Visit note: robot vacuum cleaner, low price class

The customer moulds and assembles parts for other appliance brands and now wants a finished product of its own. It is a round robot vacuum cleaner for small flats with hard floors. One button starts it; nobody expects an app or a map. They plan 100,000 a year. They have their own toolroom and hand-assembly line, so tooling is acceptable, but every bought part and every minute at the line counts. Factory cost should stay under 32 euros.

What their buyers need:
- It goes under sofas and kitchen units: body at most 85 mm high and 310 mm across (soft bristles may stick out). Mass at most 1.6 kg, so that anyone can carry it.
- It drives at 0.2 m/s and runs 1.2 hours on a charge.
- It takes dust, hair and crumbs, also from along the skirting. It holds at least 0.15 litres, up to 100 g, and is emptied from above without tools.
- It crosses a 5 mm door strip.
- It must notice a wall or chair leg at a push of 4 N or less, head-on or glancing, and turn away.
- It must stop by itself at the top of a stair.
- Somebody will tread on it. It must survive 60 kg on the middle of its top.
- A 12 mm test finger must not reach the fan when the dust container is out.

What is fixed: they already buy a plug-top charger, 12.6 V and 0.6 A for lithium cells, with a 5.5 x 2.1 mm barrel plug, and want to keep it. A switch must cut the battery off from all drives for transport.

Use is indoors, 0 to 40 °C, with hair and grit everywhere. Wearing parts that catch hair should come off by hand.

## Design

## What the brief means in newtons

I plan for 1.4 kg, or 13.7 N, on two driven wheels and a front caster.

- **Door strip.** A 60 mm wheel on a 5 mm edge has a lever of √(30² − 25²) = 16.6 mm. With 11.7 N on the wheels, that asks 0.10 N m of each. The grip needed is 16.6/25 = 0.66; a 40 mm wheel would need 0.88.
- **Treading.** 60 kg at the middle puts about 270 N on each wheel and 65 N on the caster.
- **Stair.** At 0.2 m/s, braking at 2 m/s² takes 0.2²/(2 × 2) = 10 mm.
- **Energy.** The charger fixes three lithium cells in series. Three 1.5 Ah cells hold 11.1 × 1.5 = 16.7 Wh.

## What 32 euros and 85 mm leave room for

| Question | Chosen | Alternative | Why it loses |
|---|---|---|---|
| Finding walls | floating bumper, two light barriers | scanner in a 20 mm turret | leaves 65 mm for the body; wheel hood and shell reach 67. It also costs too much |
| Lifting dirt | suction slot, two side brushes | powered roller, about 5 W more | 16 W drains 16.7 Wh in 1.0 h; larger cells and another geared motor cost too much |
| Wheel mounting | fixed | sprung | fits, but adds pivots, springs and switches; three contacts already touch any floor |
| Wheel reduction | three spur stages | worm, 40% efficient | 0.12 N m would take 2.9 mN m from a 2.5 mN m motor |
| Dust bin | above the mouth | at the tail | crumbs would have to be carried past the wheels; here they climb 22 mm |

Price bears on the first three rows. The cost of fixed wheels is that they have no drop switches; only the floor sensors notice when the robot is lifted.

## One disc, 280 mm across

The bin stands at the front under a half-moon lid. Behind it a duct leads to the fan on the centre line. The wheels stand 210 mm apart, 12 mm behind the centre, and the battery lies to the right of the duct. The 100 x 70 mm board sits over the duct, directly under the button.

## Wheels, brushes and fan

**Wheels.** Stages of 10:56, 10:56 and 13:43 give 103.7:1. At 73% efficiency, 1.6 mN m from the motor becomes 0.12 N m, against the 0.10 needed; the driver allows 0.3 briefly. At 64 rpm the robot does 0.2 m/s.

The 4 mm axle runs in two sintered bushes. The wheel's middle overhangs the outer bush by 6.5 mm, so treading gives 270 × 6.5/6.28 = 280 MPa, or 365 if the bush bears at its middle, 8.5 mm away. Headed wire stands about 400; a 3 mm axle would see 660. Two of each unit's three feet stand in the plane of the wheel, and ribs of the top shell bear on the hoods. The panel has two legs that land on the board over posts from the floor, so that little of a load on it reaches the electronics. The button stands 0.4 mm proud, so a foot on it still presses the switch. A robot that drives off under a foot can throw someone, so the controller must start the drives only when the button has been let go for two seconds; it isn't programmed yet.

**Caster.** It trails by 5 mm. The 5 mm strip meets the roller, which needs a push of 2 × 8.1/4 = 4 N; the wheels give 2 × 0.12/0.03 = 8 N. Edges above about 5.2 mm first meet the sleds in which the fork's cheeks end.

**Brushes.** I allow 0.1 N of drag at a 72 mm radius, or 7 mN m. Two 10:56 stages deliver 15. The bristles reach 10 mm past the robot's side. The gear's shaft runs in plain bores, with a felt washer against hair.

**Fan.** A 46 mm impeller at 12,000 rpm has a tip speed of 29 m/s; 0.5 × 1.2 × 29² gives about 500 Pa. It takes about 3 mN m from a 6 mN m motor.

## Touching furniture lightly

The bumper is one closed ring that slides 2.8 mm on the chassis. Its nose stands 3.2 mm proud of the shell, so a wall never meets the paint. V-shaped eyes round two screw towers centre it, and a rear pin lets it yaw. Two sprung paddles push it forward, and each swings a flag out of a light barrier after 0.9 to 1.7 mm. A spring gives 0.55 N/mm × 3 mm = 1.7 N at rest, or about 1 N at the ring. With friction I expect it to trip near 2.5 N. Three smoked windows in the ring are trim.

## Keeping the dust in

A rubber lip behind the slot wipes the floor. Air rises through a chimney in the bin, past a silicone flap, through mesh and pleated filter, and leaves by slots in the floor. Foam gaskets seal both ends of the bin, so it lifts straight out. Three spokes span the fan's 20 mm eye.

## Materials and processes

At 100,000 a year nearly everything structural is moulded. The chassis wall leans 1°, the bumper's outside and most ribs 0.6°, and the shut-off faces at case clips, mouth tabs and fan strap 3.5°.

| Pieces | Material | Process |
|---|---|---|
| Chassis, top shell, panel, lid, button | ABS | moulded; visible top painted |
| Bumper ring | ABS | moulded with four slides, fed at nose and tail; the wall thickens toward the fed edge |
| Gear cases and covers, wheel and brush hubs, mouth, bin, flap strip, duct, fan case, motor plate, strap | ABS | moulded; brush hubs then drilled |
| Brush gearboxes | PA6 V0 | moulded |
| Pinions, second and brush gears, paddles, hinge keepers, encoder caps, caster fork | acetal | moulded |
| First and wheel gears, caster roller, impeller, shroud | PA6 | moulded |
| Bin cover, filter frame | PP, for flexing catches | moulded |
| Windows, light pipes, sensor panes | PC | moulded |
| Axles | C10C steel | cold headed, knurled, journals ground |
| Tyres; lip | TPE | moulded; extruded and cut |
| Motor sleeve | soft NBR | compression moulded |
| Gaskets and pad, flap, washers | foam, silicone, felt | die-cut |
| Paddle springs | stainless steel | coiled |
| Boards | FR4 | etched, soldered |

Acetal runs against nylon at every mesh. The same pinion and the same first gear each serve in four places.

## Bought parts and leads

Motors, cells, bushes, pins, filters, bristle tufts, switches, jack and connectors are bought. A rocker at the tail breaks the battery's supply to all drives. Thirteen leads plug into three edges of the board. Only sockets with the same pin-out take the same plug, and no lead crosses a moving joint.

## Building and servicing

Most units drop into the chassis from above; mouth, caster and brushes go in from below, switch and jack from the tail. From above, the floor sensors come first, then brush and wheel units, fan, battery, bumper sensors, board and bin. The ring is lowered over the chassis, then the top shell with its lid; two clips hold it while six screws go in from below. Button, panel, brushes and two hook patches for a mop cloth finish it. The owner lifts out the bin, pushes out the filter and pulls off the brushes by hand.

## Check against the brief

- **Size:** met; 280 mm across (310 allowed) and 74.4 mm high over the button (85 allowed).
- **Mass:** met on the 1.4 kg estimate, against 1.6.
- **Speed:** met at 11.1 V; 0.2 m/s takes 64 × 103.7 = 6640 rpm, and the motor gives about 8000 × 11.1/12 = 7400. Near an empty pack it is to be tested.
- **Running time:** to be tested; 16.7 Wh at 11 W is 1.5 h, but with a fifth held back it is 1.2 h, which leaves no margin; cells above 1.5 Ah must be priced.
- **Bin:** met for volume, about 0.2 litres against 0.15; opens from above without tools. Most of that lies above the flap, so pick-up with 100 g inside is to be tested.
- **Pick-up, also along the skirting:** to be tested.
- **5 mm strip:** to be tested. The torque is there, but grip decides, and the suction mouth clears the strip by only 0.4 mm, so the tolerances from tyre to mouth must be added up. The bumper's foot is 8 mm up, so higher edges stop it.
- **4 N touch:** to be tested, above all for glancing hits; if they take more, the paddles need softer springs. The ring bottoms before the robot has stopped, so the last push is harder than the trip force.
- **Stair:** to be tested. Three infrared sensors look at the floor, one at the nose and one ahead of each wheel. The front one leads the caster's roller by 25 mm against 10 mm of braking. Nothing looks down at the tail, so it may only reverse over floor it has just crossed; the software must ensure that.
- **60 kg:** to be tested. The axle's 365 MPa comes within a tenth of what its wire stands, so the wire's yield strength must be measured. The switch travels only 0.25 mm, less than the button stands proud, so a foot bottoms it: the button needs a stop. Shells, hoods and the switch under the button need a trial load. It isn't built for a fall down stairs.
- **Test finger:** to be tested; the gaps between the spokes pass about 8.6 mm.
- **Charger and switch:** met for plug and switch. Charging is to be tested; it also depends on the controller's software, which is still to be written.
- **Hair-catching parts off by hand:** met for the brushes; missed for the caster, whose stem is pressed in from inside the chassis, and for the wheels, which are pressed on their axles. The caster needs a stem that snaps in from below and pulls out by hand, yet holds when the robot is lifted. A removable wheel would need a new joint that bears 270 N, and room in the chassis to come off; may hair be cut off the wheels in place instead?
- **0 to 40 °C, hair and grit:** to be tested.
- **32 euros:** not costed; parts, tools and line time must be summed before release. Touch sensing, fixed wheels, brushed motors and shared gears serve it.

## What to do next

In the model that follows, neither caster nor wheels come off by hand yet. All three steps hold up its release, the third because a removable wheel would change the chassis too.

1. Write the delayed start, give the button its stop and try both underfoot.
2. Redesign the caster's stem and socket, and measure the pull.
3. Get the customer's answer on the wheels.

design.py (build123d, millimetres) builds the pieces and their assembly, and ends with product, the parts list, where each made piece names the folder of its shop programs. Its other words: bodies: what moves as one, the first standing still; joins: how the copies of a body hold; joints: a tree, each at 0 in the pose drawn; stops: copies that meet at the end of a range; couples: gears, screws, belts and cables; followers: pushed along until they touch; rolls: how it runs on the floor; springs: their two ends; cables: drawn only; order: each copy with the way it comes from, and how far; show: about six seconds of the product at work; along: threaded on before the wire is fixed; bends: pressed aside as the other moves; limbs: a latch, tab or flap that bends as part of its piece; yearly: how many are made in a year; spec: the ratings, loads, sizes and flows of such a product; drives: what moves each axis; tools: tool points with their payload. Part 1 of 3:

FILE: design.py
"""Round robot vacuum cleaner. It drives toward -x; its left side is -y."""
import functools
import math

from build123d import *


# ---- Mouldings and screws
WALL = 2
DRAFT, RIB_DRAFT, SHUT_DRAFT = 1, 0.6, 3.5  # the last where steel shuts on steel
COVE, RIB_COVE = 0.8, 0.5  # inside corners between inner walls, and at ribs
GATE_ROOM = 0.7  # depth of a pocket that faces a gate, whose vestige stands 0.5 at most
BIG_PILOT, BIG_HOLE, BIG_BOSS = 2.3, 3.2, 5.8  # thread-forming screw 2.9
SMALL_PILOT, SMALL_HOLE, SMALL_BOSS = 1.7, 2.4, 5  # thread-forming screw 2.2
SIDES = (-1, 1)  # left, right

# ---- Top shell
SHELL_FOOT, SHELL_WALL = 54, 2.3
SHELL_X, SHOULDER_AT, SHOULDER_R = 1.5, (126.7, 56), 11.5  # its axis lies behind the bumper's, so that the two are flush at the tail
DECK_TOP, DECK_R = 70, 1830  # the low dome inside the shoulder
FIELD_TOP, FIELD_R = 74, 890  # the egg-shaped raised field
FIELD_OUTLINE = [(-117.5, 0), (-109.5, 35), (-84, 63.5), (-39, 80), (27, 78), (90, 58.5), (126, 28), (137, 0)]
FIELD_FOOT, FIELD_RISE, FIELD_INSET = 65.5, 9, 12.5
CIRCLE_X, CIRCLE_R, SEAT_R = -40, 69, 69.4
LEDGE_R, LEDGE_Z = 66.5, 63.5
LID_EDGE, SLOPE_FOOT, SLOPE_ANGLE = -55, (-50.5, 64.3), 35
BUTTON_X, BUTTON_D, DISH_D, COLLAR_Z = 7.5, 19, 25, 69
LIGHTS_X, LIGHT_D = (-11, -21.5), 3
PANEL_HOOKS, HOOK_W = [(CIRCLE_X + LEDGE_R, 0, 0), (-30, 64.6, 90), (-30, -64.6, -90)], 6  # place on the ledge and way out
PROPS, PROP_W, PROP_GAP = [(sum(LIGHTS_X) / 2, s * 28.5) for s in SIDES], 6, 0.4  # carry a load on the panel past the electronics to the floor
HINGE_X, HINGE_Z, HINGE_PIN, LID_SWING = -118, 61, 4, 100
NECK_R, NECK_T, NECK_Y, NECK_W, NECK_ROOT = 12.9, 3.3, 2, 9, 65.3  # the lid's goosenecks
KEEPER_Y, KEEPER_Z, KEEPER_T = 19, 57, 3
DETENT_X, DETENT_W, DETENT_R, DETENT_ROOT, STRIKER_Z = -62.5, 7, 68.2, 67, 54.5  # the lid's two detents
BUTTON_PLAY = 0.6  # between its flange and the panel, so that no tolerance presses the switch
CLIP_X, CLIP_Y, CLIP_Z, CLIP_W = -46.2, 58, 50, 5  # the two case clips

# ---- Bumper: one closed ring that floats round the chassis
# It is widest at its top. There its nose stands 3.2 proud of the shell: more than its whole travel, so that a wall never meets the paint.
BUMPER_R, BUMPER_DRAFT, BUMPER_FOOT = 140, 0.6, 8
BUMPER_LEAN, BUMPER_EVEN = 1.3, 23  # the wall thickens by this angle toward its top, where it is fed; the height at which it is WALL thick
FLANGE_R, RIM_Z = 127, 51.5
BUMP, YAW, YAW_BACK, GUIDE_X, GUIDE_D = 2.8, 0.5, 2, 117, 4  # travel, swing, the travel that frees the swing, and rear guide pin
WINDOW_ANGLES, WINDOW_W, WINDOW_Z, WINDOW_H = (-56.5, 0, 56.5), 107, 46.5, 8.6  # trim: a robot of this class finds obstacles by touch
EJECTOR_ANGLES, EJECTOR_W = (130, 180, 230), 4  # flats under the bumper's flange for the mould's ejectors
WINDOW_LAP, WINDOW_T, WINDOW_SINK, PANE_W = 1.8, 1.1, 0.7, 103.6
WINDOW_FLARE = 35  # bevel of the openings' ends, so that straight slides draw out
PORT_Z, PORT_SIZE = 28, (58, 20)  # opening for switch and jack
FINGER_ANGLE, FINGER_R, FINGER_RAMP = 39, 125.3, (0.85, 2.3)
REST_ANGLE, REST_R, PADDLE_REST = 34.3, 125.1, -1.3  # the rib that stops a paddle while the ring is off, and the paddle's angle there
PADDLE_Z, PADDLE_H, NOSE_R = 47, 8, 2
SPRING_ANGLE, SPRING_SEAT, SPRING_D, SPRING_WIRE, SPRING_FITTED, SPRING_FREE = 21.5, 129.4, 5, 0.45, 12, 15
FLAG_AT, BARRIER_X, BARRIER_Z = (4, -23), 5, 38  # from the paddle's pivot; the flag leaves the beam after 0.9 to 1.7 of the bumper's travel

# ---- Chassis
FLOOR_Z, FLOOR_TOP = 8, 10
TUB_R, TAIL_X = 131.5, 127.5
TOWER_R, TOWER_ANGLES, TOWER_D = 119, (28, 122, 150), 10.3
WELL_R, WELL_BACK, WELL_TOP, WELL_T = 66.3, -52.4, 61.2, 1.3
DROP_R, DROP_ANGLES, DROP_Z, DROP_SCREW = 124.8, (-80, 0, 80), 24.5, 11
DROP_BOARD, DROP_OFFSET, DROP_LEADS, DROP_STAND = (7.6, 29), 1, (2.54, 5.5), 6.7
PANE_Y, PANE_SIZE, BAFFLE_W, BAFFLE_TOP = 3, (4, 3.6), 1.4, 10.7
PANE_FLANGE = (0.9, 0.4, 1.2)  # past the pane's ends, past its sides, and thick
SWEEP_X, SWEEP_ANGLE = 95, 6.5  # the tail sweeps up from here, and lands only when the caster is 10.8 up: higher than any edge that passes under the bumper
SWITCH_Y, JACK_Y = 16, -14
VENTS_Y, VENT_SIZE = (30, 37, 44, 51, 58), (26, 3)
FLOOR_RIBS = [(-12, 62, -52, -52), (10, 10, -70, 32), (51, 51, -103, -31), (51, 51, 73, 103)]
FRONT_FORK, REAR_FORK = (-86.2, 55.6, 40, 40), (90, 22, 0, 26)  # for the leads: place on the right, their direction, top
PATCH_AT, PATCH_SIZE, PATCH_SINK = (35, 55), (40, 20, 1), 0.6  # hook patches for a mop cloth, sunk so that they pass over a door strip

# ---- Gears: module, teeth, profile shift
PINION, SPUR = (0.5, 10, 0.35), (0.5, 56, -0.35)
LAST_PINION, LAST_SPUR = (0.6, 13, 0.3), (0.6, 43, -0.3)
BACKLASH, PIN_D, PIN_BORE = 0.1, 2, 2.2
LONG_PIN, SHORT_PIN, PIN_ROOM, PIN_FLOOR = 18, 12, 0.7, 1.3  # the covers' blind seats take the longest pins that ISO 2338 allows
STAGE = PINION[0] * (PINION[1] + SPUR[1]) / 2
LAST_STAGE = LAST_PINION[0] * (LAST_PINION[1] + LAST_SPUR[1]) / 2
STAGE_RATIO, LAST_RATIO = SPUR[1] / PINION[1], LAST_SPUR[1] / LAST_PINION[1]
PINION_L, FIRST_Z, SECOND_Z, WHEEL_GEAR_Z = 4.5, (0.5, 3.5, 7.7), (4, 7, 13.2), (0, 5, 5.8)  # the two faces of the wheel, and the end of the hub
THRUST_D, GEAR_GATE_R = 3.6, 2.7  # a gear's gate lies outside the boss that it runs against
GEAR_Z, GEAR_ROOM, GEAR_WALL = 2.5, 15, 1.6  # from the motor's face; radius and wall of the cases

# ---- Wheel units
WHEEL_D, WHEEL_W, WHEEL_Y, RIM_R, LUGS = 60, 16, 105, 25, 18
AXLE_X, AXLE_Z = 12, WHEEL_D / 2
CASE_Y, CASE_H, COVER_T, HOOD_R = 76, 16.5, 1.8, 32.2  # the hood clears the stretched tyre by 1.8, more than its tread is deep
HOOD_T, BAY_L = 1.3, 51
TRAIN_ANGLES = (138, 187, 229)  # from the axle to the second pin, the first pin and the motor
CASE_SCREWS = [(14.7, 10.3), (-37.9, 24.7), (-20, -13.5)]
FOOT_Z, FOOT_T, FOOT_W = 20, 3, 8
CASE_FOOT_X, HOOD_FOOT_X = -57.5, 39  # from the axle: one foot by the motor, and two on the hood, in the plane of the wheel
AXLE_D, AXLE_SEAT_D, AXLE_ENDS, AXLE_STEPS = 4, 3, (-1, 35), (3.8, 27.4)  # it keeps its full diameter into the hub, and bears 390 N
AXLE_KNURLS, HUB_SEAT = ((10.5, 16), (27.9, 34.5)), 8
INNER_BUSH, OUTER_BUSH = (3, 6, 2.5, 9, 1.5), (4, 8, 2, 12, 2)  # sintered: bore, outside, length under the flange, flange, its thickness
OUTER_BUSH_Z = 20.5
TYRE_KEYS, TYRE_KEY = 4, (0.8, 5, 3)  # height, length and width of the keys that drive the tyre and keep it on
ENCODER_Z, ENCODER_D, FIN_R, FINS, CAP_GAP = -32.6, 24, 7.6, 6, 7.7

# ---- Side brushes
BRUSH_X, BRUSH_Y, BRUSH_R, BRUSH_TRAIN = -79, 78.5, 72, 43  # the bristles reach 10 past the bumper's side and nose
BRUSH_FACE, BRUSH_CASE_Z, BRUSH_PIN_Z, BRUSH_EARS = 31.3, 19, 18.7, (-20, 49.5)
BRUSH_SHAFT, BRUSH_HEX, HUB_Z = 6, 5, (5.8, 11.6)
HUB_R, HUB_FLAT, HUB_RIM_Z = 11.5, 6.5, 8.2  # the hub's underside is a cone, which rides over a rug's edge
RECESS_R, RECESS_Z = (12.5, 16.5), 12  # the dish in the floor in which the hub turns
FELT_Z, FELT_D, FELT_HOLE = RECESS_Z + WALL, 14, 5.8
BARB_Z, BARB_W, SLIT_W, SLIT_TOP = 7.4, 1.8, 1.8, 15  # the shaft's end is slit, and snaps through the hub
TUFT_D, TUFT_HOLE, TUFT_DEPTH = 2.5, 2.6, 7.5
TUFT_ROOT, TUFT_DROOP = (4.5, 9.4), 12  # radius and height of a socket's floor; it slopes down, so that the floor bends the tips up by 5

# ---- Caster
CASTER_X, TRAIL, ROLLER_D, ROLLER_W, SLED = -105, 5, 18, 12, (-11, 3)
CASTER_WELL, CASTER_ROOF, SOCKET_TOP = 15, 21, 43.5
STEM_D, STEM_L, STEM_HEAD, STEM_PLAY = 3, 24, (5, 1), 0.5  # a pin ISO 2341 A, pressed into the fork until this play is left under its head
FORK_BOSS, FORK_THRUST, FORK_TOP = 5.8, 4.4, 26.5  # the boss round the stem; its narrow end bears the load on the socket's shoulder
STEM_DRAFT = 0.25  # of the stem's long guide

# ---- Mouth, bin and fan
MOUTH_X, MOUTH_Z, MOUTH_SIZE, THROAT, INLET = -70, 5.4, (17, 75), (11, 60), (21, 70)  # the slot, its throat, and the opening in the floor
PLATE_X, PLATE_W, PLATE_RAMP, PLATE_HEEL = (-87, -36.5), 92, 63, (-54, 6.6)  # its edges are ramps, and behind the lip it steps up
MOUTH_SCREWS, MOUTH_SEAT, CUP_D, CUP_TOP = [(-44, -24), (-44, 24)], 8.4, 7.2, 9.8  # the heads lie sunk in cups
TAB_Y, TAB_W, TAB_T, TAB_OUT, TAB_PLAY = 20, 8, 1.2, 1.3, 0.1  # two tabs hook the plate's front edge onto ledges in the floor
LIP_X, LIP_W = MOUTH_X + INLET[0] / 2 + 0.7, MOUTH_SIZE[1]  # the lip is the slot's rear edge, and wipes the floor
LIP_SECTION = [(-0.6, 0), (-0.6, -3), (0.3, -FLOOR_Z), (1.1, -FLOOR_Z), (0.6, -3), (0.6, -1.2), (3.8, -1.2), (3.8, 0)]
BIN_R, BIN_ENDS, BIN_TOP, BIN_T, BIN_COVER_T = 65.9, (-100.2, -52.8), 63, 1.4, 1.6
CHIMNEY_Z, PEG_X, PEG_Y, FLAP_T = 22, -60.3, 18, 0.5
BIN_GATE_X = -84
GRIP_X, GRIP_Y, GRIP_SIZE, GRIP_DEPTH = -78, 10, (18.4, 13.4), 7
PEG_D, FLAP_HOLE, STRIP_W, STRIP_T = 3.1, 3, 5.4, 1.4
CATCH_Z, CATCH_OUT, EAR_T, EAR_LEG = 57, 0.7, 1.2, 2.5  # the bin's lugs, and the cover's ears that snap over them
CATCHES = [(BIN_ENDS[1], 0, 0, 10), (BIN_ENDS[0], -15.6, 180, 3), (BIN_ENDS[0], 15.6, 180, 3)]  # place, way out and width: the latch and two hooks
# Gaskets: soft open-cell polyurethane, 4 kPa at most when squeezed by 30%. The inlet's lifts the bin with 1.9 N; the lid's detents hold 6 N.
INLET_GASKET, OUTLET_GASKET, INLET_Z = 3, 4, 7.9  # each is as wide as it is thick
FILTER_SIZE, FILTER_DEPTH, FILTER_RIM, FILTER_BARB_W = (66, 24), 7, 1.2, 10
FILTER_WINDOW, FILTER_TAPER = (68, 26, 3.5), 8  # the frame tapers, so that it can't wedge when it is tilted
AIR_Z, DUCT_X, DUCT_T, DUCT_MOUTH, EYE_D = 39, -49, 1.5, (62, 22), 20
FAN_X, IMPELLER_R, VANES, FAN_R, FAN_SCREW_R = 51.5, 23, 9, 26.5, 30
FAN_DEPTH, FAN_COLLAR, FAN_SCREW_ANGLES = 18.5, 7, (45, 135, 225, 315)
CRADLE_X, CRADLE_Z, CRADLE_R, STRAP_Y = 68, 38.5, 16.2, 22.5
SLEEVE_D, SLEEVE_W, SLEEVE_GRIP = 32.5, 12, 0.6  # soft rubber of 40 Shore A; stretched over the motor, it is lightly squeezed by cradle and strap

# ---- Electrics
PACK_AT, PACK_SIZE = (23, 52.4, 12), (70, 37.6, 34.8)  # three 18650 cells in a triangle
BOARD_T, BOARD_Z, BOARD_X, BOARD_W = 1.6, 53.5, (-47.2, 22.8), 100
BOARD_HOLES = [(x, s * y) for x, y in ((-43.7, 45), (17, 29.5)) for s in SIDES]
BARRIER_BOARD, BARRIER_HOLES = (11, 26), (-10, 10)  # screw and peg, along the board from the light barrier
# Sockets of the main board: reference, poles, pitch, place on the edge, and the way that the mouth faces.
# Only sockets with the same pin-out take the same plug; the switch's two outer poles are empty.
SOCKETS = {
    "left wheel": ("J4", 5, 2, (-32.5, -50), -90), "right wheel": ("J5", 5, 2, (-32.5, 50), 90),
    "left brush": ("J6", 2, 1.25, (-22, -50), -90), "right brush": ("J7", 2, 1.25, (-22, 50), 90),
    "left bumper": ("J8", 3, 2, (-13.5, -50), -90), "right bumper": ("J9", 3, 2, (-13.5, 50), 90),
    "left drop": ("J10", 3, 2, (-4, -50), -90), "right drop": ("J11", 3, 2, (-4, 50), 90),
    "front drop": ("J12", 3, 2, (5.5, -50), -90), "battery": ("J1", 3, 2.5, (6.5, 50), 90),
    "fan": ("J13", 2, 2, (22.8, -37), 0), "jack": ("J3", 2, 2.5, (22.8, -45), 0), "switch": ("J2", 4, 2, (22.8, 38), 0)}
SERIES = {1.25: ("Molex", "PicoBlade"), 2: ("JST", "PH"), 2.5: ("JST", "XH")}  # by their pitch
SOCKET_SIZES, PLUG_OUT = {1.25: (5.5, 3.5, 3), 2: (7.6, 4.8, 3.9), 2.5: (11.5, 6.1, 4.9)}, 2  # depth, height, and width beyond the poles
PEG_HOLE, ENCODER_HOLE, TAG_HOLE = 2.1, 3.5, 2.2
DROP_PADS, BARRIER_PADS = [(DROP_OFFSET + x, 7) for x in (-2, 0, 2)], [(x, 6.2) for x in (-2.5, 0, 2.5)]  # for the wires
TACT_H, TACT_TRAVEL, TACT_FEET = 5, 0.25, (7.5, 4.5)
ROCKER_CUT, ROCKER_PIVOT, ROCKER_TILT, ROCKER_TAGS = (13.5, 8.5), 0.75, 11, (0, 5)
# Motors: can, length, boss, boss height, shaft, one screw's place, thread, rear boss, tags
WHEEL_MOTOR = (24.4, 30.8, 6.5, 1.7, 2, (8.5, 0), 2.5, 1.5, 4.2)
BRUSH_MOTOR = (24.4, 12.3, 6, 1.2, 2, (0, 8.5), 2, 1.2, 2.5)
FAN_MOTOR = (27.7, 37.8, 10, 2, 2.3, (0, 8), 2.5, 2.5, 5)
TAG_R, MOTOR_THREAD_L, MOTOR_SINK = 8, 3, 0.5  # the heads of the M2.5 screws are sunk, for one diameter of thread

HIGH = (Align.CENTER, Align.CENTER, Align.MAX)
CUT, KEEP = Mode.SUBTRACT, Mode.INTERSECT


# ---- Places

def slope(angle):
    return math.tan(math.radians(angle))


def polar(r, angle, about=(0, 0)):
    return about[0] + r * math.cos(math.radians(angle)), about[1] + r * math.sin(math.radians(angle))


def on_rim(angle, r, z=0):
    """A frame at radius r, so many degrees from the nose toward the right; its x points inward."""
    return Rot(0, 0, -angle) * Pos(-r, 0, z)


def from_pivot(angle, r):
    """A place on the rim, seen from the right paddle's pivot."""
    return on_rim(TOWER_ANGLES[0], TOWER_R).inverse() * on_rim(angle, r)


def field_z(x, y=0):
    return FIELD_TOP - FIELD_R + math.sqrt(FIELD_R ** 2 - x ** 2 - y ** 2)


def bumper_r(z, inset=0):
    """A radius under the bumper's outside; from the wall's inner face on, it leans as that does."""
    return BUMPER_R - (RIM_Z + WALL - z) * slope(BUMPER_DRAFT) - inset - (z - BUMPER_EVEN) * slope(BUMPER_LEAN) * (inset >= WALL)


def floor_root(x=0):
    """The middle of the floor, where ribs and posts begin."""
    return FLOOR_Z + WALL / 2 + max(x - SWEEP_X, 0) * slope(SWEEP_ANGLE)


TOWERS = [on_rim(s * a, TOWER_R) for a in TOWER_ANGLES for s in SIDES]
PIN_2 = polar(LAST_STAGE, TRAIN_ANGLES[0])
PIN_1 = polar(STAGE, TRAIN_ANGLES[1], PIN_2)
MOTOR_AT = polar(STAGE, TRAIN_ANGLES[2], PIN_1)
ENCODER_PADS = [polar(9.8, 116 - 13 * k) for k in range(5)]
MOTOR_TURN = TRAIN_ANGLES[2] - 270  # its screws stand clear of the first gear
WHEEL_Z = WHEEL_Y - WHEEL_W / 2 - CASE_Y  # the wheel's inner face, from the motor's face
FEET = [(AXLE_X + CASE_FOOT_X, CASE_Y + FOOT_W / 2), *[(AXLE_X + s * HOOD_FOOT_X, WHEEL_Y) for s in SIDES]]
TUFT = Pos(TUFT_ROOT[0], 0, TUFT_ROOT[1]) * Rot(0, 90 + TUFT_DROOP, 0)  # z points out of the socket
BRUSH_PLACES = {s: Pos(BRUSH_X, s * BRUSH_Y) * Rot(0, 0, s * BRUSH_TRAIN) for s in SIDES}
BARRIER_PLACES = {s: on_rim(s * TOWER_ANGLES[0], TOWER_R) * Pos(BARRIER_X, s * FLAG_AT[1]) * Rot(0, 0, 90 - s * 90) for s in SIDES}
TAIL = Pos(TAIL_X - (RIM_Z - PORT_Z) * slope(DRAFT), 0, PORT_Z) * Rot(0, 90 + DRAFT, 0)  # z points out of the tail wall
BIN_BACK = Pos(BIN_ENDS[1] - (BIN_TOP - AIR_Z) * slope(RIB_DRAFT), 0, AIR_Z) * Rot(0, 90 + RIB_DRAFT, 0) * Rot(0, 0, 90)


# ---- Features that all mouldings share; each acts on the part that is being built

def taper(sketch, z0, z1, draft=RIB_DRAFT, mode=Mode.ADD):
    """The sketch, drawn at z0 and extruded to z1, shrinking by the draft."""
    solids = [Solid.extrude_taper(f if f.normal_at().Z > 0 else -f, (0, 0, abs(z1 - z0)), draft) for f in sketch.faces()]
    add([(s if s.center().Z * (z1 - z0) > 0 else s.mirror(Plane.XY)).translate((0, 0, z0)) for s in solids], mode=mode)


def rib(x0, x1, y0, y1, root, tip, draft=RIB_DRAFT, mode=Mode.ADD):
    """A drafted block from its root to its tip, where it has the given sizes."""
    grow = 2 * abs(tip - root) * slope(draft)
    taper(Face.make_rect(abs(x1 - x0) + grow, abs(y1 - y0) + grow).translate(((x0 + x1) / 2, (y0 + y1) / 2, 0)), root, tip, draft, mode)


def post(d, root, tip, draft=RIB_DRAFT, mode=Mode.ADD):
    """A round post or cored hole from its root to its tip, where it is d across."""
    plane = Plane((0, 0, root), x_dir=(1, 0, 0), z_dir=(0, 0, tip - root))
    high = abs(tip - root)
    add(Solid.make_cone(d / 2 + high * slope(draft), d / 2, high, plane) if draft else Solid.make_cylinder(d / 2, high, plane), mode=mode)


def bore(d, mouth, end, lead=0.3):
    """A parallel hole with a lead-in at its mouth."""
    post(d, mouth, end, 0, CUT)
    if lead:
        post(d, mouth, mouth + math.copysign(lead, end - mouth), 45, CUT)


def pilot(d, mouth, end):
    """The drafted hole for a thread-forming screw, d across at its mouth."""
    post(d - 2 * abs(end - mouth) * slope(RIB_DRAFT), mouth, end, mode=CUT)
    post(d - 0.02, mouth, mouth + math.copysign(0.3, end - mouth), 45, CUT)


def cross(width, thick, root, tip):
    """A post of two crossed ribs, rounded where they meet."""
    with BuildPart(mode=Mode.PRIVATE) as ribs:
        rib(-width / 2, width / 2, -thick / 2, thick / 2, root, tip)
        rib(-thick / 2, thick / 2, -width / 2, width / 2, root, tip)
        fillet(ribs.edges().sort_by_distance((0, 0, (root + tip) / 2))[:4], RIB_COVE)
    add(ribs.part)


def prop(root, tip):
    cross(PROP_W, 1, root, tip)


def edges_at(part, z, tolerance=0.01):
    """The edges that lie at height z."""
    return ShapeList(edge for edge in part.edges() if all(abs((edge @ f).Z - z) < tolerance for f in (0, 0.5, 1)))


def round_of(part, z, d):
    """The circle at height z that is nearest to d across."""
    return edges_at(part, z).filter_by(GeomType.CIRCLE).sort_by(lambda edge: abs(2 * edge.radius - d))[0]


def bush_seat(bush, mouth):
    bore(bush[1] - 0.08, mouth, mouth - bush[2])


def block(x0, x1, y0, y1, z0, z1, mode=Mode.ADD):
    add(Solid.make_box(abs(x1 - x0), abs(y1 - y0), abs(z1 - z0), Plane((min(x0, x1), min(y0, y1), min(z0, z1)))), mode=mode)


def turned(points, mode=Mode.ADD):
    """A profile of (radius, z) points, revolved about z."""
    add(Solid.revolve(Face(Wire.make_polygon([(r, 0, z) for r, z in points])), 360, Axis.Z), mode=mode)


def tail_sweep(z, mode=CUT):
    """All that lies under a plane which rises toward the tail from height z."""
    with Locations(Location((SWEEP_X, 0, z), (0, -SWEEP_ANGLE, 0))):
        block(-20, 80, -150, 150, -20, 0, mode)


def rounded(length, width, radius, at=(0, 0)):
    with BuildSketch() as outline:
        with Locations(at):
            RectangleRounded(length, width, radius)
    return outline.sketch


def hull(*circles):
    """The outline of a belt round circles (x, y, r), given anticlockwise."""
    pairs = list(zip(circles, circles[1:] + circles[:1]))
    out = [math.degrees(math.atan2(b[1] - a[1], b[0] - a[0]) - math.acos((a[2] - b[2]) / math.dist(a[:2], b[:2]))) for a, b in pairs]
    with BuildSketch() as outline:
        with BuildLine():
            for k, (a, b) in enumerate(pairs):
                middle = out[k - 1] + (out[k] - out[k - 1]) % 360 / 2
                ThreePointArc(*[polar(a[2], angle, a) for angle in (out[k - 1], middle, out[k])])
                Line(polar(a[2], out[k], a), polar(b[2], out[k], b))
        make_face()
    return outline.sketch


def sector(r0, r1, a0, a1):
    with BuildSketch() as outline:
        with BuildLine():
            for r in (r0, r1):
                CenterArc((0, 0), r, a0, a1 - a0)
            for a in (a0, a1):
                Line(polar(r0, a), polar(r1, a))
        make_face()
    return outline.sketch


# ---- The skin

@functools.cache
def field_dome(sink=0):
    """All that lies under the raised field's surface, lowered by sink."""
    with BuildPart() as dome:
        post(248, 58 - sink, FIELD_TOP + 1, 0)
        add(Solid.make_sphere(FIELD_R - sink, Plane((0, 0, FIELD_TOP - FIELD_R), x_dir=(0, 0, -1), z_dir=(0, 1, 0))), mode=KEEP)
    return dome.part


@functools.cache
def top_body(sink=0, foot=SHELL_FOOT):
    """Shoulder, deck and raised field as one solid, sink under the outer surface."""
    deck = lambda r: (r, DECK_TOP - sink - DECK_R + math.sqrt(DECK_R ** 2 - r ** 2))
    shoulder = lambda angle: polar(SHOULDER_R - sink, angle, SHOULDER_AT)
    with BuildPart() as field:
        for z, inset in ((FIELD_FOOT, 0), (FIELD_FOOT + FIELD_RISE, FIELD_INSET)):
            ring = FIELD_OUTLINE + [(x, -y) for x, y in FIELD_OUTLINE[-2:0:-1]]
            ways = [(Vector(b) - Vector(a)).normalized() for a, b in zip(ring[-1:] + ring, ring[1:] + ring[:1])]
            with BuildSketch(Plane.XY.offset(z - sink)):
                with BuildLine():
                    points = [(x + inset * w.Y, y - inset * w.X) for (x, y), w in zip(ring, ways)]
                    Spline(points[7:] + points[:7], periodic=True)
                make_face()
        loft(ruled=True)
        add(field_dome(sink), mode=KEEP)
    with BuildPart() as body:
        with BuildSketch(Plane.XZ.shift_origin((SHELL_X, 0, 0))) as profile:
            with BuildLine():
                side, valley = shoulder(2), shoulder(109)
                Polyline(deck(0), (0, foot), (side[0] + (side[1] - foot) * slope(2), foot), side)
                ThreePointArc(side, shoulder(60), valley)
                Line(valley, deck(valley[0] - 1))
                ThreePointArc(deck(valley[0] - 1), deck(60), deck(0))
            make_face()
        revolve(axis=Axis((SHELL_X, 0, 0), (0, 0, 1)))
        add(field.part)
    return body.part


def detent_slab(width, mode=Mode.ADD):
    rib(DETENT_X - width / 2, DETENT_X + width / 2, -100, 100, FIELD_TOP, STRIKER_Z - 3, mode=mode)


def at_detents(profile, width):
    """A profile of (radius, z) points about the circle's middle, where the lid's two detents stand."""
    with BuildPart() as pair:
        with Locations((CIRCLE_X, 0)):
            turned(profile)
        detent_slab(width, KEEP)
    return pair.part


def clip_wedge(s, front, back):
    """The width of a case clip, between two values of x: it grows toward the root, so that the steel over its barb leans."""
    with BuildPart() as wedge:
        rib(front, back, s * (CLIP_Y - CLIP_W / 2), s * (CLIP_Y + CLIP_W / 2), LEDGE_Z, CLIP_Z - 4, SHUT_DRAFT)
    return wedge.part


def case_clip(s):
    root = LEDGE_Z - WALL
    with BuildPart() as clip:
        with BuildSketch(Plane.XZ.offset(-s * CLIP_Y)):
            Polygon((CLIP_X + 0.15, root), (CLIP_X, CLIP_Z + 0.05), (CLIP_X - 1, CLIP_Z - 0.65), (CLIP_X - 1, CLIP_Z - 1),
                    (CLIP_X + 0.2, CLIP_Z - 3.2), (CLIP_X + 1, CLIP_Z - 3.2), (CLIP_X + 1.45, root), align=None)
        extrude(amount=CLIP_W, both=True)
        add(clip_wedge(s, CLIP_X - 2, CLIP_X + 2), mode=KEEP)
    return clip.part


def make_top_shell():
    under = LEDGE_Z - WALL
    with BuildPart() as inside:
        with Locations((CIRCLE_X, 0)):
            post(2 * SEAT_R + 3.2, FIELD_TOP, under, DRAFT)
        turned([(129.5, SHELL_FOOT), (130.6, SHELL_FOOT), (130.75, 68), (129.35, 68)])  # holds the bumper's flange down
        with Locations(*TOWERS):
            post(BIG_BOSS, DECK_TOP, SHELL_FOOT)
            rib(-11, -2, -0.5, 0.5, DECK_TOP, SHELL_FOOT + 2)
        for s in SIDES:
            with Locations((HINGE_X, s * KEEPER_Y)):
                post(SMALL_BOSS, DECK_TOP, KEEPER_Z)
            rib(HINGE_X - 0.6, HINGE_X + 0.6, s * (NECK_Y + NECK_W + 0.6), s * (KEEPER_Y - 1.5), DECK_TOP, HINGE_Z + HINGE_PIN / 2 + 0.15)  # closes the hinge's saddle
        with Locations((PACK_AT[0] + 20, PACK_AT[1])):  # holds the battery on its pad
            rib(-12, 12, -0.5, 0.5, FIELD_TOP, PACK_AT[2] + PACK_SIZE[2])
            rib(-0.5, 0.5, -6, 6, FIELD_TOP, PACK_AT[2] + PACK_SIZE[2])
        with Locations((AXLE_X, -WHEEL_Y), (AXLE_X, WHEEL_Y)):  # these bear on the wheels' hoods, and carry a load on the top straight to the wheels
            rib(-8, 8, -0.7, 0.7, DECK_TOP, AXLE_Z + HOOD_R + HOOD_T + 0.15)
        add(top_body(WALL / 2, 40), mode=KEEP)
    with BuildPart() as shell:
        add(top_body())
        add(top_body(SHELL_WALL, SHELL_FOOT - 1), mode=CUT)
        add(inside.part)
        with Locations((CIRCLE_X, 0)):
            post(2 * SEAT_R, FIELD_TOP + 1, LEDGE_Z, DRAFT, CUT)
            bore(2 * LEDGE_R, LEDGE_Z, under - 1)
        r = DETENT_R + 0.2  # strikers for the lid's detents, under two notches of the ledge
        add(at_detents([(r - 1, under), (r - 1, STRIKER_Z), (r + 1.8, STRIKER_Z), (r + 2, under)], DETENT_W + 2))
        add(at_detents([(r - 3, STRIKER_Z), (r + 0.1, STRIKER_Z), (r, LEDGE_Z - 1), (r + 0.5, LEDGE_Z), (r - 3, LEDGE_Z)], DETENT_W + 2), mode=CUT)
        for hook in PANEL_HOOKS[1:]:  # flats for the panel's side hooks, between cheeks that locate it fore and aft
            with Locations(hook_place(*hook)):
                block(0, 3, -5, 5, under, LEDGE_Z)
                for s in SIDES:
                    rib(-1.3, 2.8, s * (HOOK_W / 2 + 0.5), s * (HOOK_W / 2 + 2.5), under, LEDGE_Z, 10)
        for s in SIDES:  # case clips; their ramps let go once the screws are out
            block(CLIP_X + 0.15, CLIP_X + 4.5, s * (CLIP_Y - CLIP_W / 2 - 1.5), s * (LEDGE_R + 1), under, LEDGE_Z)
            add(case_clip(s))
        with Locations(*TOWERS):
            pilot(BIG_PILOT, SHELL_FOOT, SHELL_FOOT + 10.2)
        with Locations(*[(HINGE_X, s * KEEPER_Y) for s in SIDES]):
            pilot(SMALL_PILOT, KEEPER_Z, KEEPER_Z + 7.3)
    return shell.part


@functools.cache
def panel_body(sink=0, foot=LEDGE_Z):
    with BuildPart() as body:
        with Locations((CIRCLE_X, 0)):
            post(2 * (CIRCLE_R - 0.8 * sink), foot, FIELD_TOP + 1, DRAFT)
        add(field_dome(sink), mode=KEEP)
        with Locations(Location((SLOPE_FOOT[0], 0, SLOPE_FOOT[1]), (0, -SLOPE_ANGLE, 0))):
            block(-90, 30, -80, 80, -sink, 90, CUT)
        block(-120, SLOPE_FOOT[0], -80, 80, 50, 80, CUT)
    return body.part


def hook_place(x, y, angle):
    """The frame of a hook or catch, at the edge that it grips; its x points outward."""
    return Pos(x, y) * Rot(0, 0, angle)


def hook_top(x, y, angle):
    return field_z(*polar(4, angle, (x, y))) - WALL - 0.4


def make_panel():
    catch = LEDGE_Z - WALL - 0.1
    with BuildPart() as room:
        add(panel_body(WALL, LEDGE_Z - 1))
        fillet([edge for edge in room.faces().filter_by(GeomType.SPHERE).edges() if edge.center().X > CIRCLE_X + 1], COVE)
    with BuildPart() as panel:
        add(panel_body())
        add(room.part, mode=CUT)
        for hook in PANEL_HOOKS:
            top = hook_top(*hook)
            with Locations(hook_place(*hook)):
                block(-1.5, 6, -HOOK_W / 2 - 1.5, HOOK_W / 2 + 1.5, LEDGE_Z - 1, top, CUT)
                block(-1.25, 2.2, -HOOK_W / 2 - 1.5, HOOK_W / 2 + 1.5, top, top + 1.3)
            with BuildSketch(Plane(hook_place(*hook) * Rot(90, 0, 0))):
                Polygon((-0.1, top), (-1.25, top), (-1.1, catch - 2), (-0.4, catch - 2), (0.5, catch - 0.5), (0.5, catch), (-0.1, catch), align=None)
            extrude(amount=HOOK_W / 2, both=True)
        top = field_z(BUTTON_X)
        with Locations((BUTTON_X, 0)):
            turned([(0, COLLAR_Z), (BUTTON_D / 2 + 1.6, COLLAR_Z), (BUTTON_D / 2 + 1.7, top - 2.8), (DISH_D / 2 + 1, top - 1.5), (0, top - 1.5)])
            post(BUTTON_D + 0.5, FIELD_TOP + 1, COLLAR_Z - 1, mode=CUT)
            turned([(0, top - 1.2), (BUTTON_D / 2 + 0.6, top - 1.2), (DISH_D / 2 + 1, top + 0.4), (0, top + 0.4)], CUT)
        with Locations(*[(x, 0) for x in LIGHTS_X]):
            post(LIGHT_D + 2.6, FIELD_TOP - 1.2, COLLAR_Z)
            bore(LIGHT_D, COLLAR_Z, FIELD_TOP + 1)
        (x, left), (_, right) = PROPS  # a cross rib on two legs, which land on the board over the chassis' props
        root = field_z(x, right) - WALL / 2
        rib(x - 0.55, x + 0.55, left, right, root, LEDGE_Z + 1)
        for at in PROPS:
            with Locations(at):
                prop(root, BOARD_Z + BOARD_T + PROP_GAP)
    return panel.part


@functools.cache
def gooseneck():
    """The hinge arm about its axis, seen along y, with the lid shut."""
    with BuildSketch() as neck:
        add(sector(NECK_R, NECK_R + NECK_T, -LID_SWING - 9.5, 20))
        Polygon((NECK_R + 1, 0), (NECK_R + NECK_T, 0), (NECK_R + NECK_T + 0.1, 6), (NECK_R, 5.5), align=None)
        with Locations(Rot(0, 0, -LID_SWING)):  # this leg meets the shell's ledge when the lid is open
            with Locations((0, LEDGE_Z - WALL - HINGE_Z)):
                Rectangle(NECK_R + NECK_T - 0.3, NECK_T, align=(Align.MIN, Align.MAX))
        Circle(HINGE_PIN / 2 + 0.4)
    return neck.sketch


def lid_blank():
    """The lid's edge is undercut, to swing clear of its seat."""
    rim = Location((CIRCLE_X, 0, (field_z(CIRCLE_X - CIRCLE_R) + field_z(CIRCLE_X + CIRCLE_R)) / 2), (0, math.degrees(CIRCLE_X / FIELD_R), 0))
    with BuildPart() as blank:
        with Locations(rim):
            turned([(0, -4), (CIRCLE_R - 2.7, -4), (CIRCLE_R, -0.5), (CIRCLE_R, 6), (0, 6)])
        block(LID_EDGE, 40, -80, 80, 50, 80, CUT)
    return blank.part


def between_necks():
    with BuildPart() as gap:
        rib(HINGE_X - 20, HINGE_X + 20, -NECK_Y, NECK_Y, 40, DECK_TOP)
    return gap.part


def make_lid():
    r, z, outer = DETENT_R, STRIKER_Z, NECK_Y + NECK_W
    with BuildPart() as necks:
        with BuildSketch(Plane.XZ):
            with Locations((HINGE_X, HINGE_Z)):
                add(gooseneck())
        extrude(amount=outer, both=True)
        add(between_necks(), mode=CUT)
        for s in SIDES:
            with Locations(Location((HINGE_X, 0, HINGE_Z), (-s * 90, 0, 0))):
                post(HINGE_PIN - 0.1, outer, outer + 4)
    with BuildPart() as hollow:
        add(field_dome(WALL))
        block(HINGE_X, HINGE_X + NECK_R + 1.5, -outer, outer, NECK_ROOT, FIELD_TOP, CUT)  # leaves a pad for the necks
    with BuildPart() as lid:
        add(lid_blank())
        add(field_dome(), mode=KEEP)
        add(hollow.part, mode=CUT)
        add(necks.part)
        for s in SIDES:
            with Locations(Pos(CIRCLE_X, 0) * Rot(0, 0, s * 120)):  # feet on the ledge
                rib(LEDGE_R + 0.1, LEDGE_R + 1.2, -3, 3, field_z(-73, 58) - 1.3, LEDGE_Z)
            rib(MOUTH_X - 0.5, MOUTH_X + 0.5, s * 27, s * 35, field_z(MOUTH_X, 31) - 1.3, BIN_TOP + BIN_COVER_T + 0.05)  # holds the bin on its gasket
        # Detents: their 45 degree ramps let go at about 7 N on the lid's edge
        add(at_detents([(r - 1.35, DETENT_ROOT + 1.4), (r, DETENT_ROOT + 1.4), (r, z + 0.27), (r + 0.95, z - 0.68), (r + 0.95, z - 1), (r - 0.05, z - 2.7), (r - 0.9, z - 2.7)], DETENT_W))
    return lid.part


def make_hinge_keeper():
    """Its origin is the screw's seat on the shell; the saddle lies toward -y."""
    saddle, axis = NECK_Y + NECK_W + 0.3 - KEEPER_Y, HINGE_Z - KEEPER_Z
    with BuildPart() as keeper:
        taper(rounded(7.8, 3.4 - saddle, 1, (0, (3.4 + saddle) / 2)), 0, -KEEPER_T, DRAFT)
        rib(-3.7, 3.7, saddle + 0.1, saddle + 3.7, 0, axis + 1.4)
        with BuildSketch(Plane.XZ.offset(-saddle + 1)):
            with Locations((0, axis + 2)):
                SlotCenterToCenter(4, HINGE_PIN + 0.2, rotation=90)
        extrude(amount=-7, mode=CUT)
        bore(SMALL_HOLE, -KEEPER_T, 0, 0)
    return keeper.part


def make_button():
    """Its origin is the foot of the stem, on the switch."""
    foot = BOARD_Z + BOARD_T + TACT_H
    top, flange = field_z(BUTTON_X) - foot, COLLAR_Z - foot - BUTTON_PLAY
    with BuildPart() as button:
        with BuildSketch(Plane.XZ) as profile:
            with BuildLine():
                r = BUTTON_D / 2
                Polyline((r - 0.1, top - 0.1), (r, flange), (r + 1.6, flange), (r + 1.6, flange - 1.2), (r - 1.3, flange - 1.2), (r - 1.4, top - 1.4), (0, top - 1.1), (0, top + 0.4))
                TangentArc((0, top + 0.4), (r - 0.1, top - 0.1), tangent=(1, 0))
            make_face()
            fillet(profile.vertices().sort_by_distance((r, top))[0], 0.7)
            fillet(profile.vertices().sort_by_distance((r - 1.4, top - 1.4))[0], RIB_COVE)
        revolve(axis=Axis.Z)
        cross(7.2, 1, top - 0.8, 0)
        fillet(button.edges(Select.NEW), RIB_COVE)
    return button.part


def make_light_pipe():
    """Its origin is the shoulder that seats under the panel."""
    with BuildPart() as pipe:
        post(LIGHT_D - 0.06, 0, field_z(LIGHTS_X[1]) - COLLAR_Z + 0.1, 0)
        chamfer(pipe.edges().sort_by(Axis.Z)[-1], 0.3)
        post(LIGHT_D + 1.8, 0, -1.2, 0)
        post(LIGHT_D - 0.3, -1.2, BOARD_Z + BOARD_T + 4 - COLLAR_Z)
    return pipe.part


def bumper_cone(inset, z0, z1, mode=Mode.ADD):
    turned([(0, z0), (bumper_r(z0, inset), z0), (bumper_r(z1, inset), z1), (0, z1)], mode)


def window_shape(width, height, z):
    """The prism of a window at the nose."""
    with BuildPart() as prism:
        with BuildSketch(Plane.YZ.offset(-110)):
            with Locations((0, z)):
                RectangleRounded(width, height, 1)
        extrude(amount=-50)
    return prism.part


def window_opening():
    """The opening at the nose; its ends are bevelled."""
    end = math.sqrt(bumper_r(WINDOW_Z) ** 2 - (WINDOW_W / 2) ** 2)
    with BuildPart() as opening:
        for out in (-6, 45):
            with BuildSketch(Plane.YZ.offset(-end - out)):
                with Locations((0, WINDOW_Z)):
                    Rectangle(WINDOW_W + 2 * out * slope(WINDOW_FLARE), WINDOW_H + 2 * out * slope(DRAFT))
        loft(ruled=True)
        fillet(opening.edges().group_by(Axis.X)[1], 0.8)
    return opening.part


def lower_rim(part):
    """The outer edges of a body's flat and swept undersides."""
    return [edge for edge in part.edges() if edge.bounding_box().max.Z < PORT_Z and abs(edge.center().X - SWEEP_X) > 0.1]


def corner_flat(width):
    """What clears the cove under the bumper's flange over this width, at the nose."""
    with BuildPart() as flat:
        bumper_cone(WALL, BUMPER_FOOT, RIM_Z)
        block(-bumper_r(RIM_Z), 0, -width / 2, width / 2, RIM_Z - WALL, RIM_Z, KEEP)
    return flat.part


def make_bumper():
    top, eye = RIM_Z + WALL, TOWER_D / 2 + 0.05
    moves = ((0, 0), (-YAW, YAW_BACK), (-YAW, BUMP), (YAW, BUMP), (YAW, YAW_BACK))
    seat, flat = corner_flat(PANE_W + 4 * WINDOW_LAP + 2), corner_flat(EJECTOR_W)  # a window's flange reaches up into the corner
    with BuildPart() as ring:
        bumper_cone(0, BUMPER_FOOT, top)
        tail_sweep(BUMPER_FOOT)
        fillet(lower_rim(ring), 1.2)
        bumper_cone(WALL, BUMPER_FOOT, RIM_Z, CUT)
        fillet(edges_at(ring, RIM_Z), COVE)
        add([seat.rotate(Axis.Z, a) for a in WINDOW_ANGLES] + [flat.rotate(Axis.Z, a) for a in EJECTOR_ANGLES], mode=CUT)
        with BuildSketch(Plane.XY.offset(RIM_Z)):  # the opening in the flange
            Circle(FLANGE_R)
            add(hull((GUIDE_X - BUMP, 0, 5.5), (FLANGE_R + 5, 0, 10)), mode=CUT)
            add(rounded(BUMP + GUIDE_D + 1, GUIDE_D + 0.2, GUIDE_D / 2, (GUIDE_X - BUMP / 2, 0)))
            for s in SIDES:  # hook eyes: what a front tower sweeps as the ring slides and yaws; their V centres the ring as it returns
                tower = Pos(-GUIDE_X, 0) * on_rim(s * TOWER_ANGLES[0], TOWER_R)
                swept = [(Pos(GUIDE_X - back, 0) * Rot(0, 0, yaw) * tower).position for yaw, back in moves]
                add(sector(121, FLANGE_R + 1, 180 - s * 30.5 - 12, 180 - s * 30.5 + 12), mode=CUT)
                add(hull(*[(p.X, p.Y, eye + 4) for p in swept]), mode=CUT)
                add(hull(*[(p.X, p.Y, eye) for p in swept]))
        extrude(amount=WALL, mode=CUT)
        for s in SIDES:  # fingers that work the paddles
            taper(sector(FINGER_R - 0.05, FINGER_R + 1.5, 180 - s * FINGER_ANGLE - 2.5, 180 - s * FINGER_ANGLE + 2.5), RIM_Z, PADDLE_Z - 3)
        (out, up), tip = FINGER_RAMP, PADDLE_Z - 3  # their ramps turn the paddles off their rests as the ring is lowered
        turned([(0, tip), (FINGER_R + out, tip), (FINGER_R - 0.1, tip + up), (0, tip + up)], CUT)
        add([window_opening().rotate(Axis.Z, a) for a in WINDOW_ANGLES], mode=CUT)
        add(window_shape(*PORT_SIZE, PORT_Z).rotate(Axis.Z, 180), mode=CUT)
    return ring.part


def make_window():
    """It is drawn where it sits in the nose of the bumper."""
    with BuildPart() as pane:
        bumper_cone(WINDOW_SINK, 35, 55)
        add(window_shape(PANE_W, WINDOW_H - 0.2, WINDOW_Z), mode=KEEP)
    with BuildPart() as window:
        bumper_cone(WALL + 0.03, 35, 55)
        add(window_shape(PANE_W + 4 * WINDOW_LAP, WINDOW_H + WINDOW_LAP + 0.5, WINDOW_Z - WINDOW_LAP / 2 + 0.25), mode=KEEP)
        add(pane.part)
        bumper_cone(WALL + WINDOW_T, 35, 55, CUT)
    return window.part


# ---- Chassis

def tub_outline(inset=0):
    with BuildSketch() as outline:
        Circle(TUB_R - inset)
        with Locations((TAIL_X - inset, 0)):
            Rectangle(20, 100, align=(Align.MIN, Align.CENTER), mode=CUT)
    return outline.sketch


def half_moon(r, front, back, corner):
    """The outline of the bin and its well."""
    with BuildSketch() as outline:
        with Locations((CIRCLE_X, 0)):
            Circle(r)
        with Locations(((front + back) / 2, 0)):
            Rectangle(back - front, 3 * r, mode=KEEP)
        fillet(outline.vertices().group_by(Axis.X)[-1], corner)
    return outline.sketch


def hollow_post(d, top, room, roof, x=0):
    """A tall boss at x, cored from under the floor up to roof."""
    post(d, floor_root(x), top)
    post(room, FLOOR_Z - 1, roof, mode=CUT)


def clip_core(s):
    """The hollow under a case clip's lip, which opens through the floor. Its three open sides lean for the shut-off."""
    with BuildPart() as core:
        half = CLIP_W / 2 + 0.2
        rib(WELL_BACK + 1.1, CLIP_X, s * (CLIP_Y - half), s * (CLIP_Y + half), FLOOR_Z - 1, CLIP_Z, SHUT_DRAFT)
        rib(WELL_BACK + 1.1, CLIP_X + 5, s * (CLIP_Y - 8), s * (CLIP_Y + 8), FLOOR_Z - 1, CLIP_Z, mode=KEEP)
    return core.part


def caster_well():
    """The outside of the caster's well and socket, on a piece of the floor."""
    top, step = CASTER_ROOF + WALL, FORK_TOP + WALL
    with BuildPart() as well:
        post(2 * CASTER_WELL + 6, floor_root(), FLOOR_TOP, 0)
        post(2 * CASTER_WELL + 3.2, FLOOR_TOP, top)
        post(FORK_BOSS + 3.7, top, step)
        post(STEM_D + 3.4, step, SOCKET_TOP)
        fillet([round_of(well, FLOOR_TOP, 2 * CASTER_WELL), round_of(well, top, FORK_BOSS), round_of(well, step, STEM_D)], COVE)
    return well.part


def tower(x):
    """A screw tower at x with its two ribs, before it is cored."""
    with BuildPart() as boss:
        rib(-10.7, -4.5, -0.5, 0.5, floor_root(x + 10), PADDLE_Z - PADDLE_H / 2)
        rib(4.5, 6.8, -0.5, 0.5, floor_root(x), PADDLE_Z - PADDLE_H / 2)
        post(TOWER_D, floor_root(x), SHELL_FOOT + 1)
        fillet([edge for edge in boss.edges(Select.NEW) if edge.length > TOWER_D], RIB_COVE)
    return boss.part


def brush_dish():
    """The hump in the floor over a brush's hub, and the recess under it."""
    (top, foot), under = RECESS_R, FLOOR_TOP - 0.3
    with BuildPart() as hump:
        turned([(0, under), (foot + 2.2, under), (foot + 2.2, FLOOR_TOP), (foot + 1.6, FLOOR_TOP), (top + 1, FELT_Z), (0, FELT_Z)])
        fillet(round_of(hump, FLOOR_TOP, 2 * foot), WALL / 2)
    with BuildPart() as recess:
        turned([(0, FLOOR_Z), (foot, FLOOR_Z), (top, RECESS_Z), (0, RECESS_Z)])
        fillet(edges_at(recess, RECESS_Z), WALL / 2)
    return hump.part, recess.part


def vent_places():
    return [(math.sqrt(111 ** 2 - y ** 2) - VENT_SIZE[0] / 2, s * y) for y in VENTS_Y for s in SIDES]


def tub_body(inset):
    """The tub as a solid, inset under its outside."""
    with BuildPart() as tub:
        taper(tub_outline(inset), RIM_Z, FLOOR_Z + inset, DRAFT)
        tail_sweep(FLOOR_Z + inset)
        fillet(lower_rim(tub), WALL / 2 if inset else 2.5)
    return tub.part

def make_chassis():
    root, outer = floor_root(), WHEEL_Y + WHEEL_W / 2
    lean = (WELL_TOP - root) * slope(RIB_DRAFT)
    with BuildPart() as well:
        taper(half_moon(WELL_R + WELL_T + lean, -120, WELL_BACK + WELL_T + lean, 5.5), root, WELL_TOP)
        taper(half_moon(WELL_R, -120, WELL_BACK, 4), WELL_TOP, root, mode=CUT)
        rib(-112, -98, -16, 16, WELL_TOP + 1, root, mode=CUT)  # room for caster and hinge
        rib(-58, -46, -37, 37, WELL_TOP + 1, AIR_Z - 18, mode=CUT)  # air outlet
        rib(DETENT_X - DETENT_W / 2 - 1.5, DETENT_X + DETENT_W / 2 + 1.5, -70, 70, WELL_TOP + 1, STRIKER_Z - 4.5, mode=CUT)  # room for the lid's detents
        for s in SIDES:  # these hold the bin against its outlet gasket
            rib(BIN_ENDS[0] - 2.8, BIN_ENDS[0], s * 20.5, s * 21.5, root, WELL_TOP - 3)
    with BuildPart() as pocket:  # for the battery
        taper(rounded(PACK_SIZE[0] + 4.2, PACK_SIZE[1] + 4, 3, PACK_AT[:2]), root, 28)
        taper(rounded(PACK_SIZE[0] + 1.4, PACK_SIZE[1] + 1.2, 1.5, PACK_AT[:2]), 28, root, mode=CUT)
    with BuildPart() as cradle:  # for the fan motor
        for s in SIDES:
            rib(CRADLE_X + s * 3, CRADLE_X + s * 4.3, -STRAP_Y - 1, STRAP_Y + 1, root, CRADLE_Z - 0.5)
        with Locations(Location((CRADLE_X, 0, AIR_Z), (0, 90, 0))):
            Cylinder(CRADLE_R, 30, mode=CUT)
    with BuildPart() as ribs:  # across the floor, and outboard of the wheel bays
        for x0, x1, y0, y1 in FLOOR_RIBS:
            rib(x0 - 0.5, x1 + 0.5, y0 - 0.5, y1 + 0.5, root, FLOOR_TOP + 5)
        for s in SIDES:
            rib(AXLE_X - 30, AXLE_X + 30, s * (outer + 3), s * (outer + 4.2), root, 44)
    caster, towers = caster_well(), [place * tower(place.position.X) for place in TOWERS]
    dish, recess = brush_dish()
    with BuildPart() as chassis:
        add(tub_body(0))
        add(tub_body(WALL), mode=CUT)
        for walls, radius in ((well.part, COVE), (pocket.part, COVE), (cradle.part, COVE), (ribs.part, RIB_COVE), (towers, COVE / 2)):
            add(walls)
            fillet(chassis.edges(Select.NEW), radius)
        with BuildSketch(Plane.XY.offset(FLOOR_Z)):
            with Locations(*vent_places()):
                SlotOverall(*VENT_SIZE)
        extrude(amount=2 * WALL, mode=CUT)

        # Hollows of the screw towers, and the bumper's guide pin
        with Locations(*TOWERS):
            post(6.8, FLOOR_Z - 1, SHELL_FOOT - WALL, mode=CUT)
            bore(BIG_BOSS + 0.3, SHELL_FOOT + 1, SHELL_FOOT)
            bore(BIG_HOLE, SHELL_FOOT, SHELL_FOOT - WALL, 0)
        with Locations((GUIDE_X, 0)):
            rib(3, TAIL_X - GUIDE_X - 1.5, -0.5, 0.5, floor_root(TAIL_X), RIM_Z - 2)
            hollow_post(7.4, RIM_Z, 4.2, RIM_Z - WALL, GUIDE_X)
            post(GUIDE_D, RIM_Z, RIM_Z + WALL + 0.6, 0)

        # Drop sensor pockets and the caster's well
        with Locations(*DROPS):
            rib(-4.9, 4.2, -6.8, 6.8, root, DROP_Z - 5.5)
            with Locations((DROP_OFFSET, DROP_SCREW), (DROP_OFFSET, -DROP_SCREW)):
                post(SMALL_BOSS - 0.6, root, DROP_Z)
            with Locations((DROP_OFFSET, -DROP_SCREW)):
                post(1.9, DROP_Z, DROP_Z + 2.2, 0)
            with Locations((DROP_OFFSET, DROP_SCREW)):
                pilot(SMALL_PILOT, DROP_Z, DROP_Z - 9)
        with Locations((CASTER_X, 0)):
            add(caster)
            post(2 * CASTER_WELL, FLOOR_Z - 1, CASTER_ROOF, mode=CUT)
            fillet(round_of(chassis, CASTER_ROOF, 2 * CASTER_WELL), COVE)
            post(FORK_BOSS + 0.8, CASTER_ROOF - 1, FORK_TOP, mode=CUT)
            post(FORK_BOSS + 0.8, CASTER_ROOF, CASTER_ROOF + 0.5, 45, CUT)
            post(STEM_D + 0.1, SOCKET_TOP, FORK_TOP, STEM_DRAFT, CUT)
            post(STEM_D + 0.1, SOCKET_TOP, SOCKET_TOP - 0.4, 45, CUT)
        with Locations(*DROPS):
            rib(-3.05, 3.05, -5.4, 5.4, CASTER_ROOF + WALL + 0.5, FLOOR_TOP - 0.8, mode=CUT)
            block(-3.3, 3.3, -BAFFLE_W / 2, BAFFLE_W / 2, root, BAFFLE_TOP)
            with Locations((0, -PANE_Y, root), (0, PANE_Y, root)):
                Box(PANE_SIZE[0] + 0.2, PANE_SIZE[1] + 0.2, WALL + 0.5, mode=CUT)

        # Wheel bays, with the feet of their gear cases
        with Locations(*[(AXLE_X, s * WHEEL_Y) for s in SIDES]):
            block(-BAY_L / 2, BAY_L / 2, -WHEEL_W / 2 - 2, WHEEL_W / 2 + 2, FLOOR_Z - 1, FLOOR_TOP + 1, CUT)
        with Locations(*[(x, s * y) for x, y in FEET for s in SIDES]):
            post(BIG_BOSS, root, FOOT_Z)
            pilot(BIG_PILOT, FOOT_Z, FLOOR_TOP)

        # Dishes for the brushes' hubs, and posts of their gearboxes
        with Locations(*BRUSH_PLACES.values()):
            add(dish)
            add(recess, mode=CUT)
            bore(BRUSH_SHAFT + 1.4, FELT_Z, RECESS_Z, 0)
            with Locations(*[(x, 0) for x in BRUSH_EARS]):
                post(SMALL_BOSS, root, BRUSH_FACE - 2 * WALL)
                pilot(SMALL_PILOT, BRUSH_FACE - 2 * WALL, FELT_Z + 2)

        # Bumper boards, the paddles' rests and the seats of their springs
        with Locations(*[on_rim(s * REST_ANGLE, REST_R) for s in SIDES]):
            rib(REST_R - TUB_R + WALL - 0.2, 0, -0.5, 0.5, root, PADDLE_Z + 2)
        with Locations(*BARRIER_PLACES.values()):
            with Locations((0, BARRIER_HOLES[0])):
                hollow_post(SMALL_BOSS + 0.4, BARRIER_Z, 2.6, BARRIER_Z - 9)
                pilot(SMALL_PILOT, BARRIER_Z, BARRIER_Z - 7)
            with Locations((0, BARRIER_HOLES[1])):
                post(3.2, root, BARRIER_Z)
                post(1.9, BARRIER_Z, BARRIER_Z + 2.2, 0)
            rib(-0.5, 0.5, BARRIER_HOLES[0] + 2.3, BARRIER_HOLES[1], root, BARRIER_Z - 8)
        with Locations(*[on_rim(s * SPRING_ANGLE, SPRING_SEAT) for s in SIDES]):
            for side in SIDES:
                rib(-0.6, 3.5, side * 1.9, side * 3.9, root, PADDLE_Z - 1.7)
                rib(-0.6, 3.4, side * 2.7, side * 3.8, PADDLE_Z - 1.7, RIM_Z - 0.5)

        for s in SIDES:  # lip for the case clip, cored through the floor; seat of the duct's flange
            block(WELL_BACK + 1, CLIP_X - 0.2, s * (CLIP_Y - CLIP_W / 2), s * (CLIP_Y + CLIP_W / 2), CLIP_Z, CLIP_Z + WALL)
            add(clip_core(s), mode=CUT)
            rib(WELL_BACK + 1, DUCT_X + 4.3, s * 37.8, s * 38.9, root, AIR_Z - 19)
            rib(DUCT_X + DUCT_T + 0.35, DUCT_X + 4, s * 37.85, s * 38.85, AIR_Z - 19, AIR_Z + 8)

        # Suction opening; slots, ledges and bosses for the mouth
        with BuildSketch(Plane.XY.offset(FLOOR_Z)):
            add(rounded(*INLET, 4, (MOUTH_X, 0)))
        extrude(amount=WALL, mode=CUT)
        with Locations(*[(PLATE_X[0], s * TAB_Y) for s in SIDES]):
            half, heel = TAB_W / 2 + 0.4, TAB_T + TAB_OUT + 0.6
            block(-0.2, heel, -half, half, FLOOR_Z, root, CUT)
            block(-TAB_OUT - 0.3, heel, -half, half, root, FLOOR_TOP, CUT)
        with Locations((BIN_GATE_X, 0)):  # clears the gate under the bin
            post(4, FLOOR_TOP, FLOOR_TOP - GATE_ROOM, 10, CUT)
        with Locations(*MOUTH_SCREWS):
            post(CUP_D + 2.8, root, CUP_TOP + 1.6)
            post(SMALL_BOSS, root, CUP_TOP + 10.7)
            bore(CUP_D + 0.2, FLOOR_Z, CUP_TOP)
            pilot(SMALL_PILOT, CUP_TOP, CUP_TOP + 9.2)
        for s in SIDES:  # seats of the hook patches
            taper(rounded(PATCH_SIZE[0] + 1, PATCH_SIZE[1] + 1, 2.5, (PATCH_AT[0], s * PATCH_AT[1])), FLOOR_Z, FLOOR_Z + PATCH_SINK, 10, CUT)

        # Posts of the board and of the fan motor's strap
        with Locations(*BOARD_HOLES):
            hollow_post(SMALL_BOSS + 0.4, BOARD_Z, 2.9, BOARD_Z - 12)
            pilot(SMALL_PILOT, BOARD_Z, BOARD_Z - 10)
        with Locations(*PROPS):
            prop(root, BOARD_Z)
        with Locations(*[(CRADLE_X, s * STRAP_Y) for s in SIDES]):
            hollow_post(BIG_BOSS + 0.6, CRADLE_Z, 3.6, CRADLE_Z - 11.5)
            pilot(BIG_PILOT, CRADLE_Z, CRADLE_Z - 9.5)

        # Forks for the leads; cut-outs for rocker switch and jack
        for x, y, angle, top in (FRONT_FORK, REAR_FORK):
            with Locations(*[Pos(x, s * y) * Rot(0, 0, s * angle) for s in SIDES]):
                for s in SIDES:
                    rib(-0.6, 0.6, s * 1.9, s * 4.9, root, top)
        with Locations(TAIL):
            with Locations((0, SWITCH_Y)):
                Box(ROCKER_CUT[1], ROCKER_CUT[0], 2 * WALL + 1, mode=CUT)
            with Locations((0, JACK_Y)):
                Cylinder(4.1, 2 * WALL + 1, mode=CUT)
    return chassis.part


def make_sensor_window():
    with BuildPart() as window:
        length, width = (size / 2 for size in PANE_SIZE)
        ends, sides, top = PANE_FLANGE
        block(-length - ends, length + ends, -width - sides, width + sides, 0.02, top)
        block(-length, length, -width, width, -1, 0.02)
    return window.part
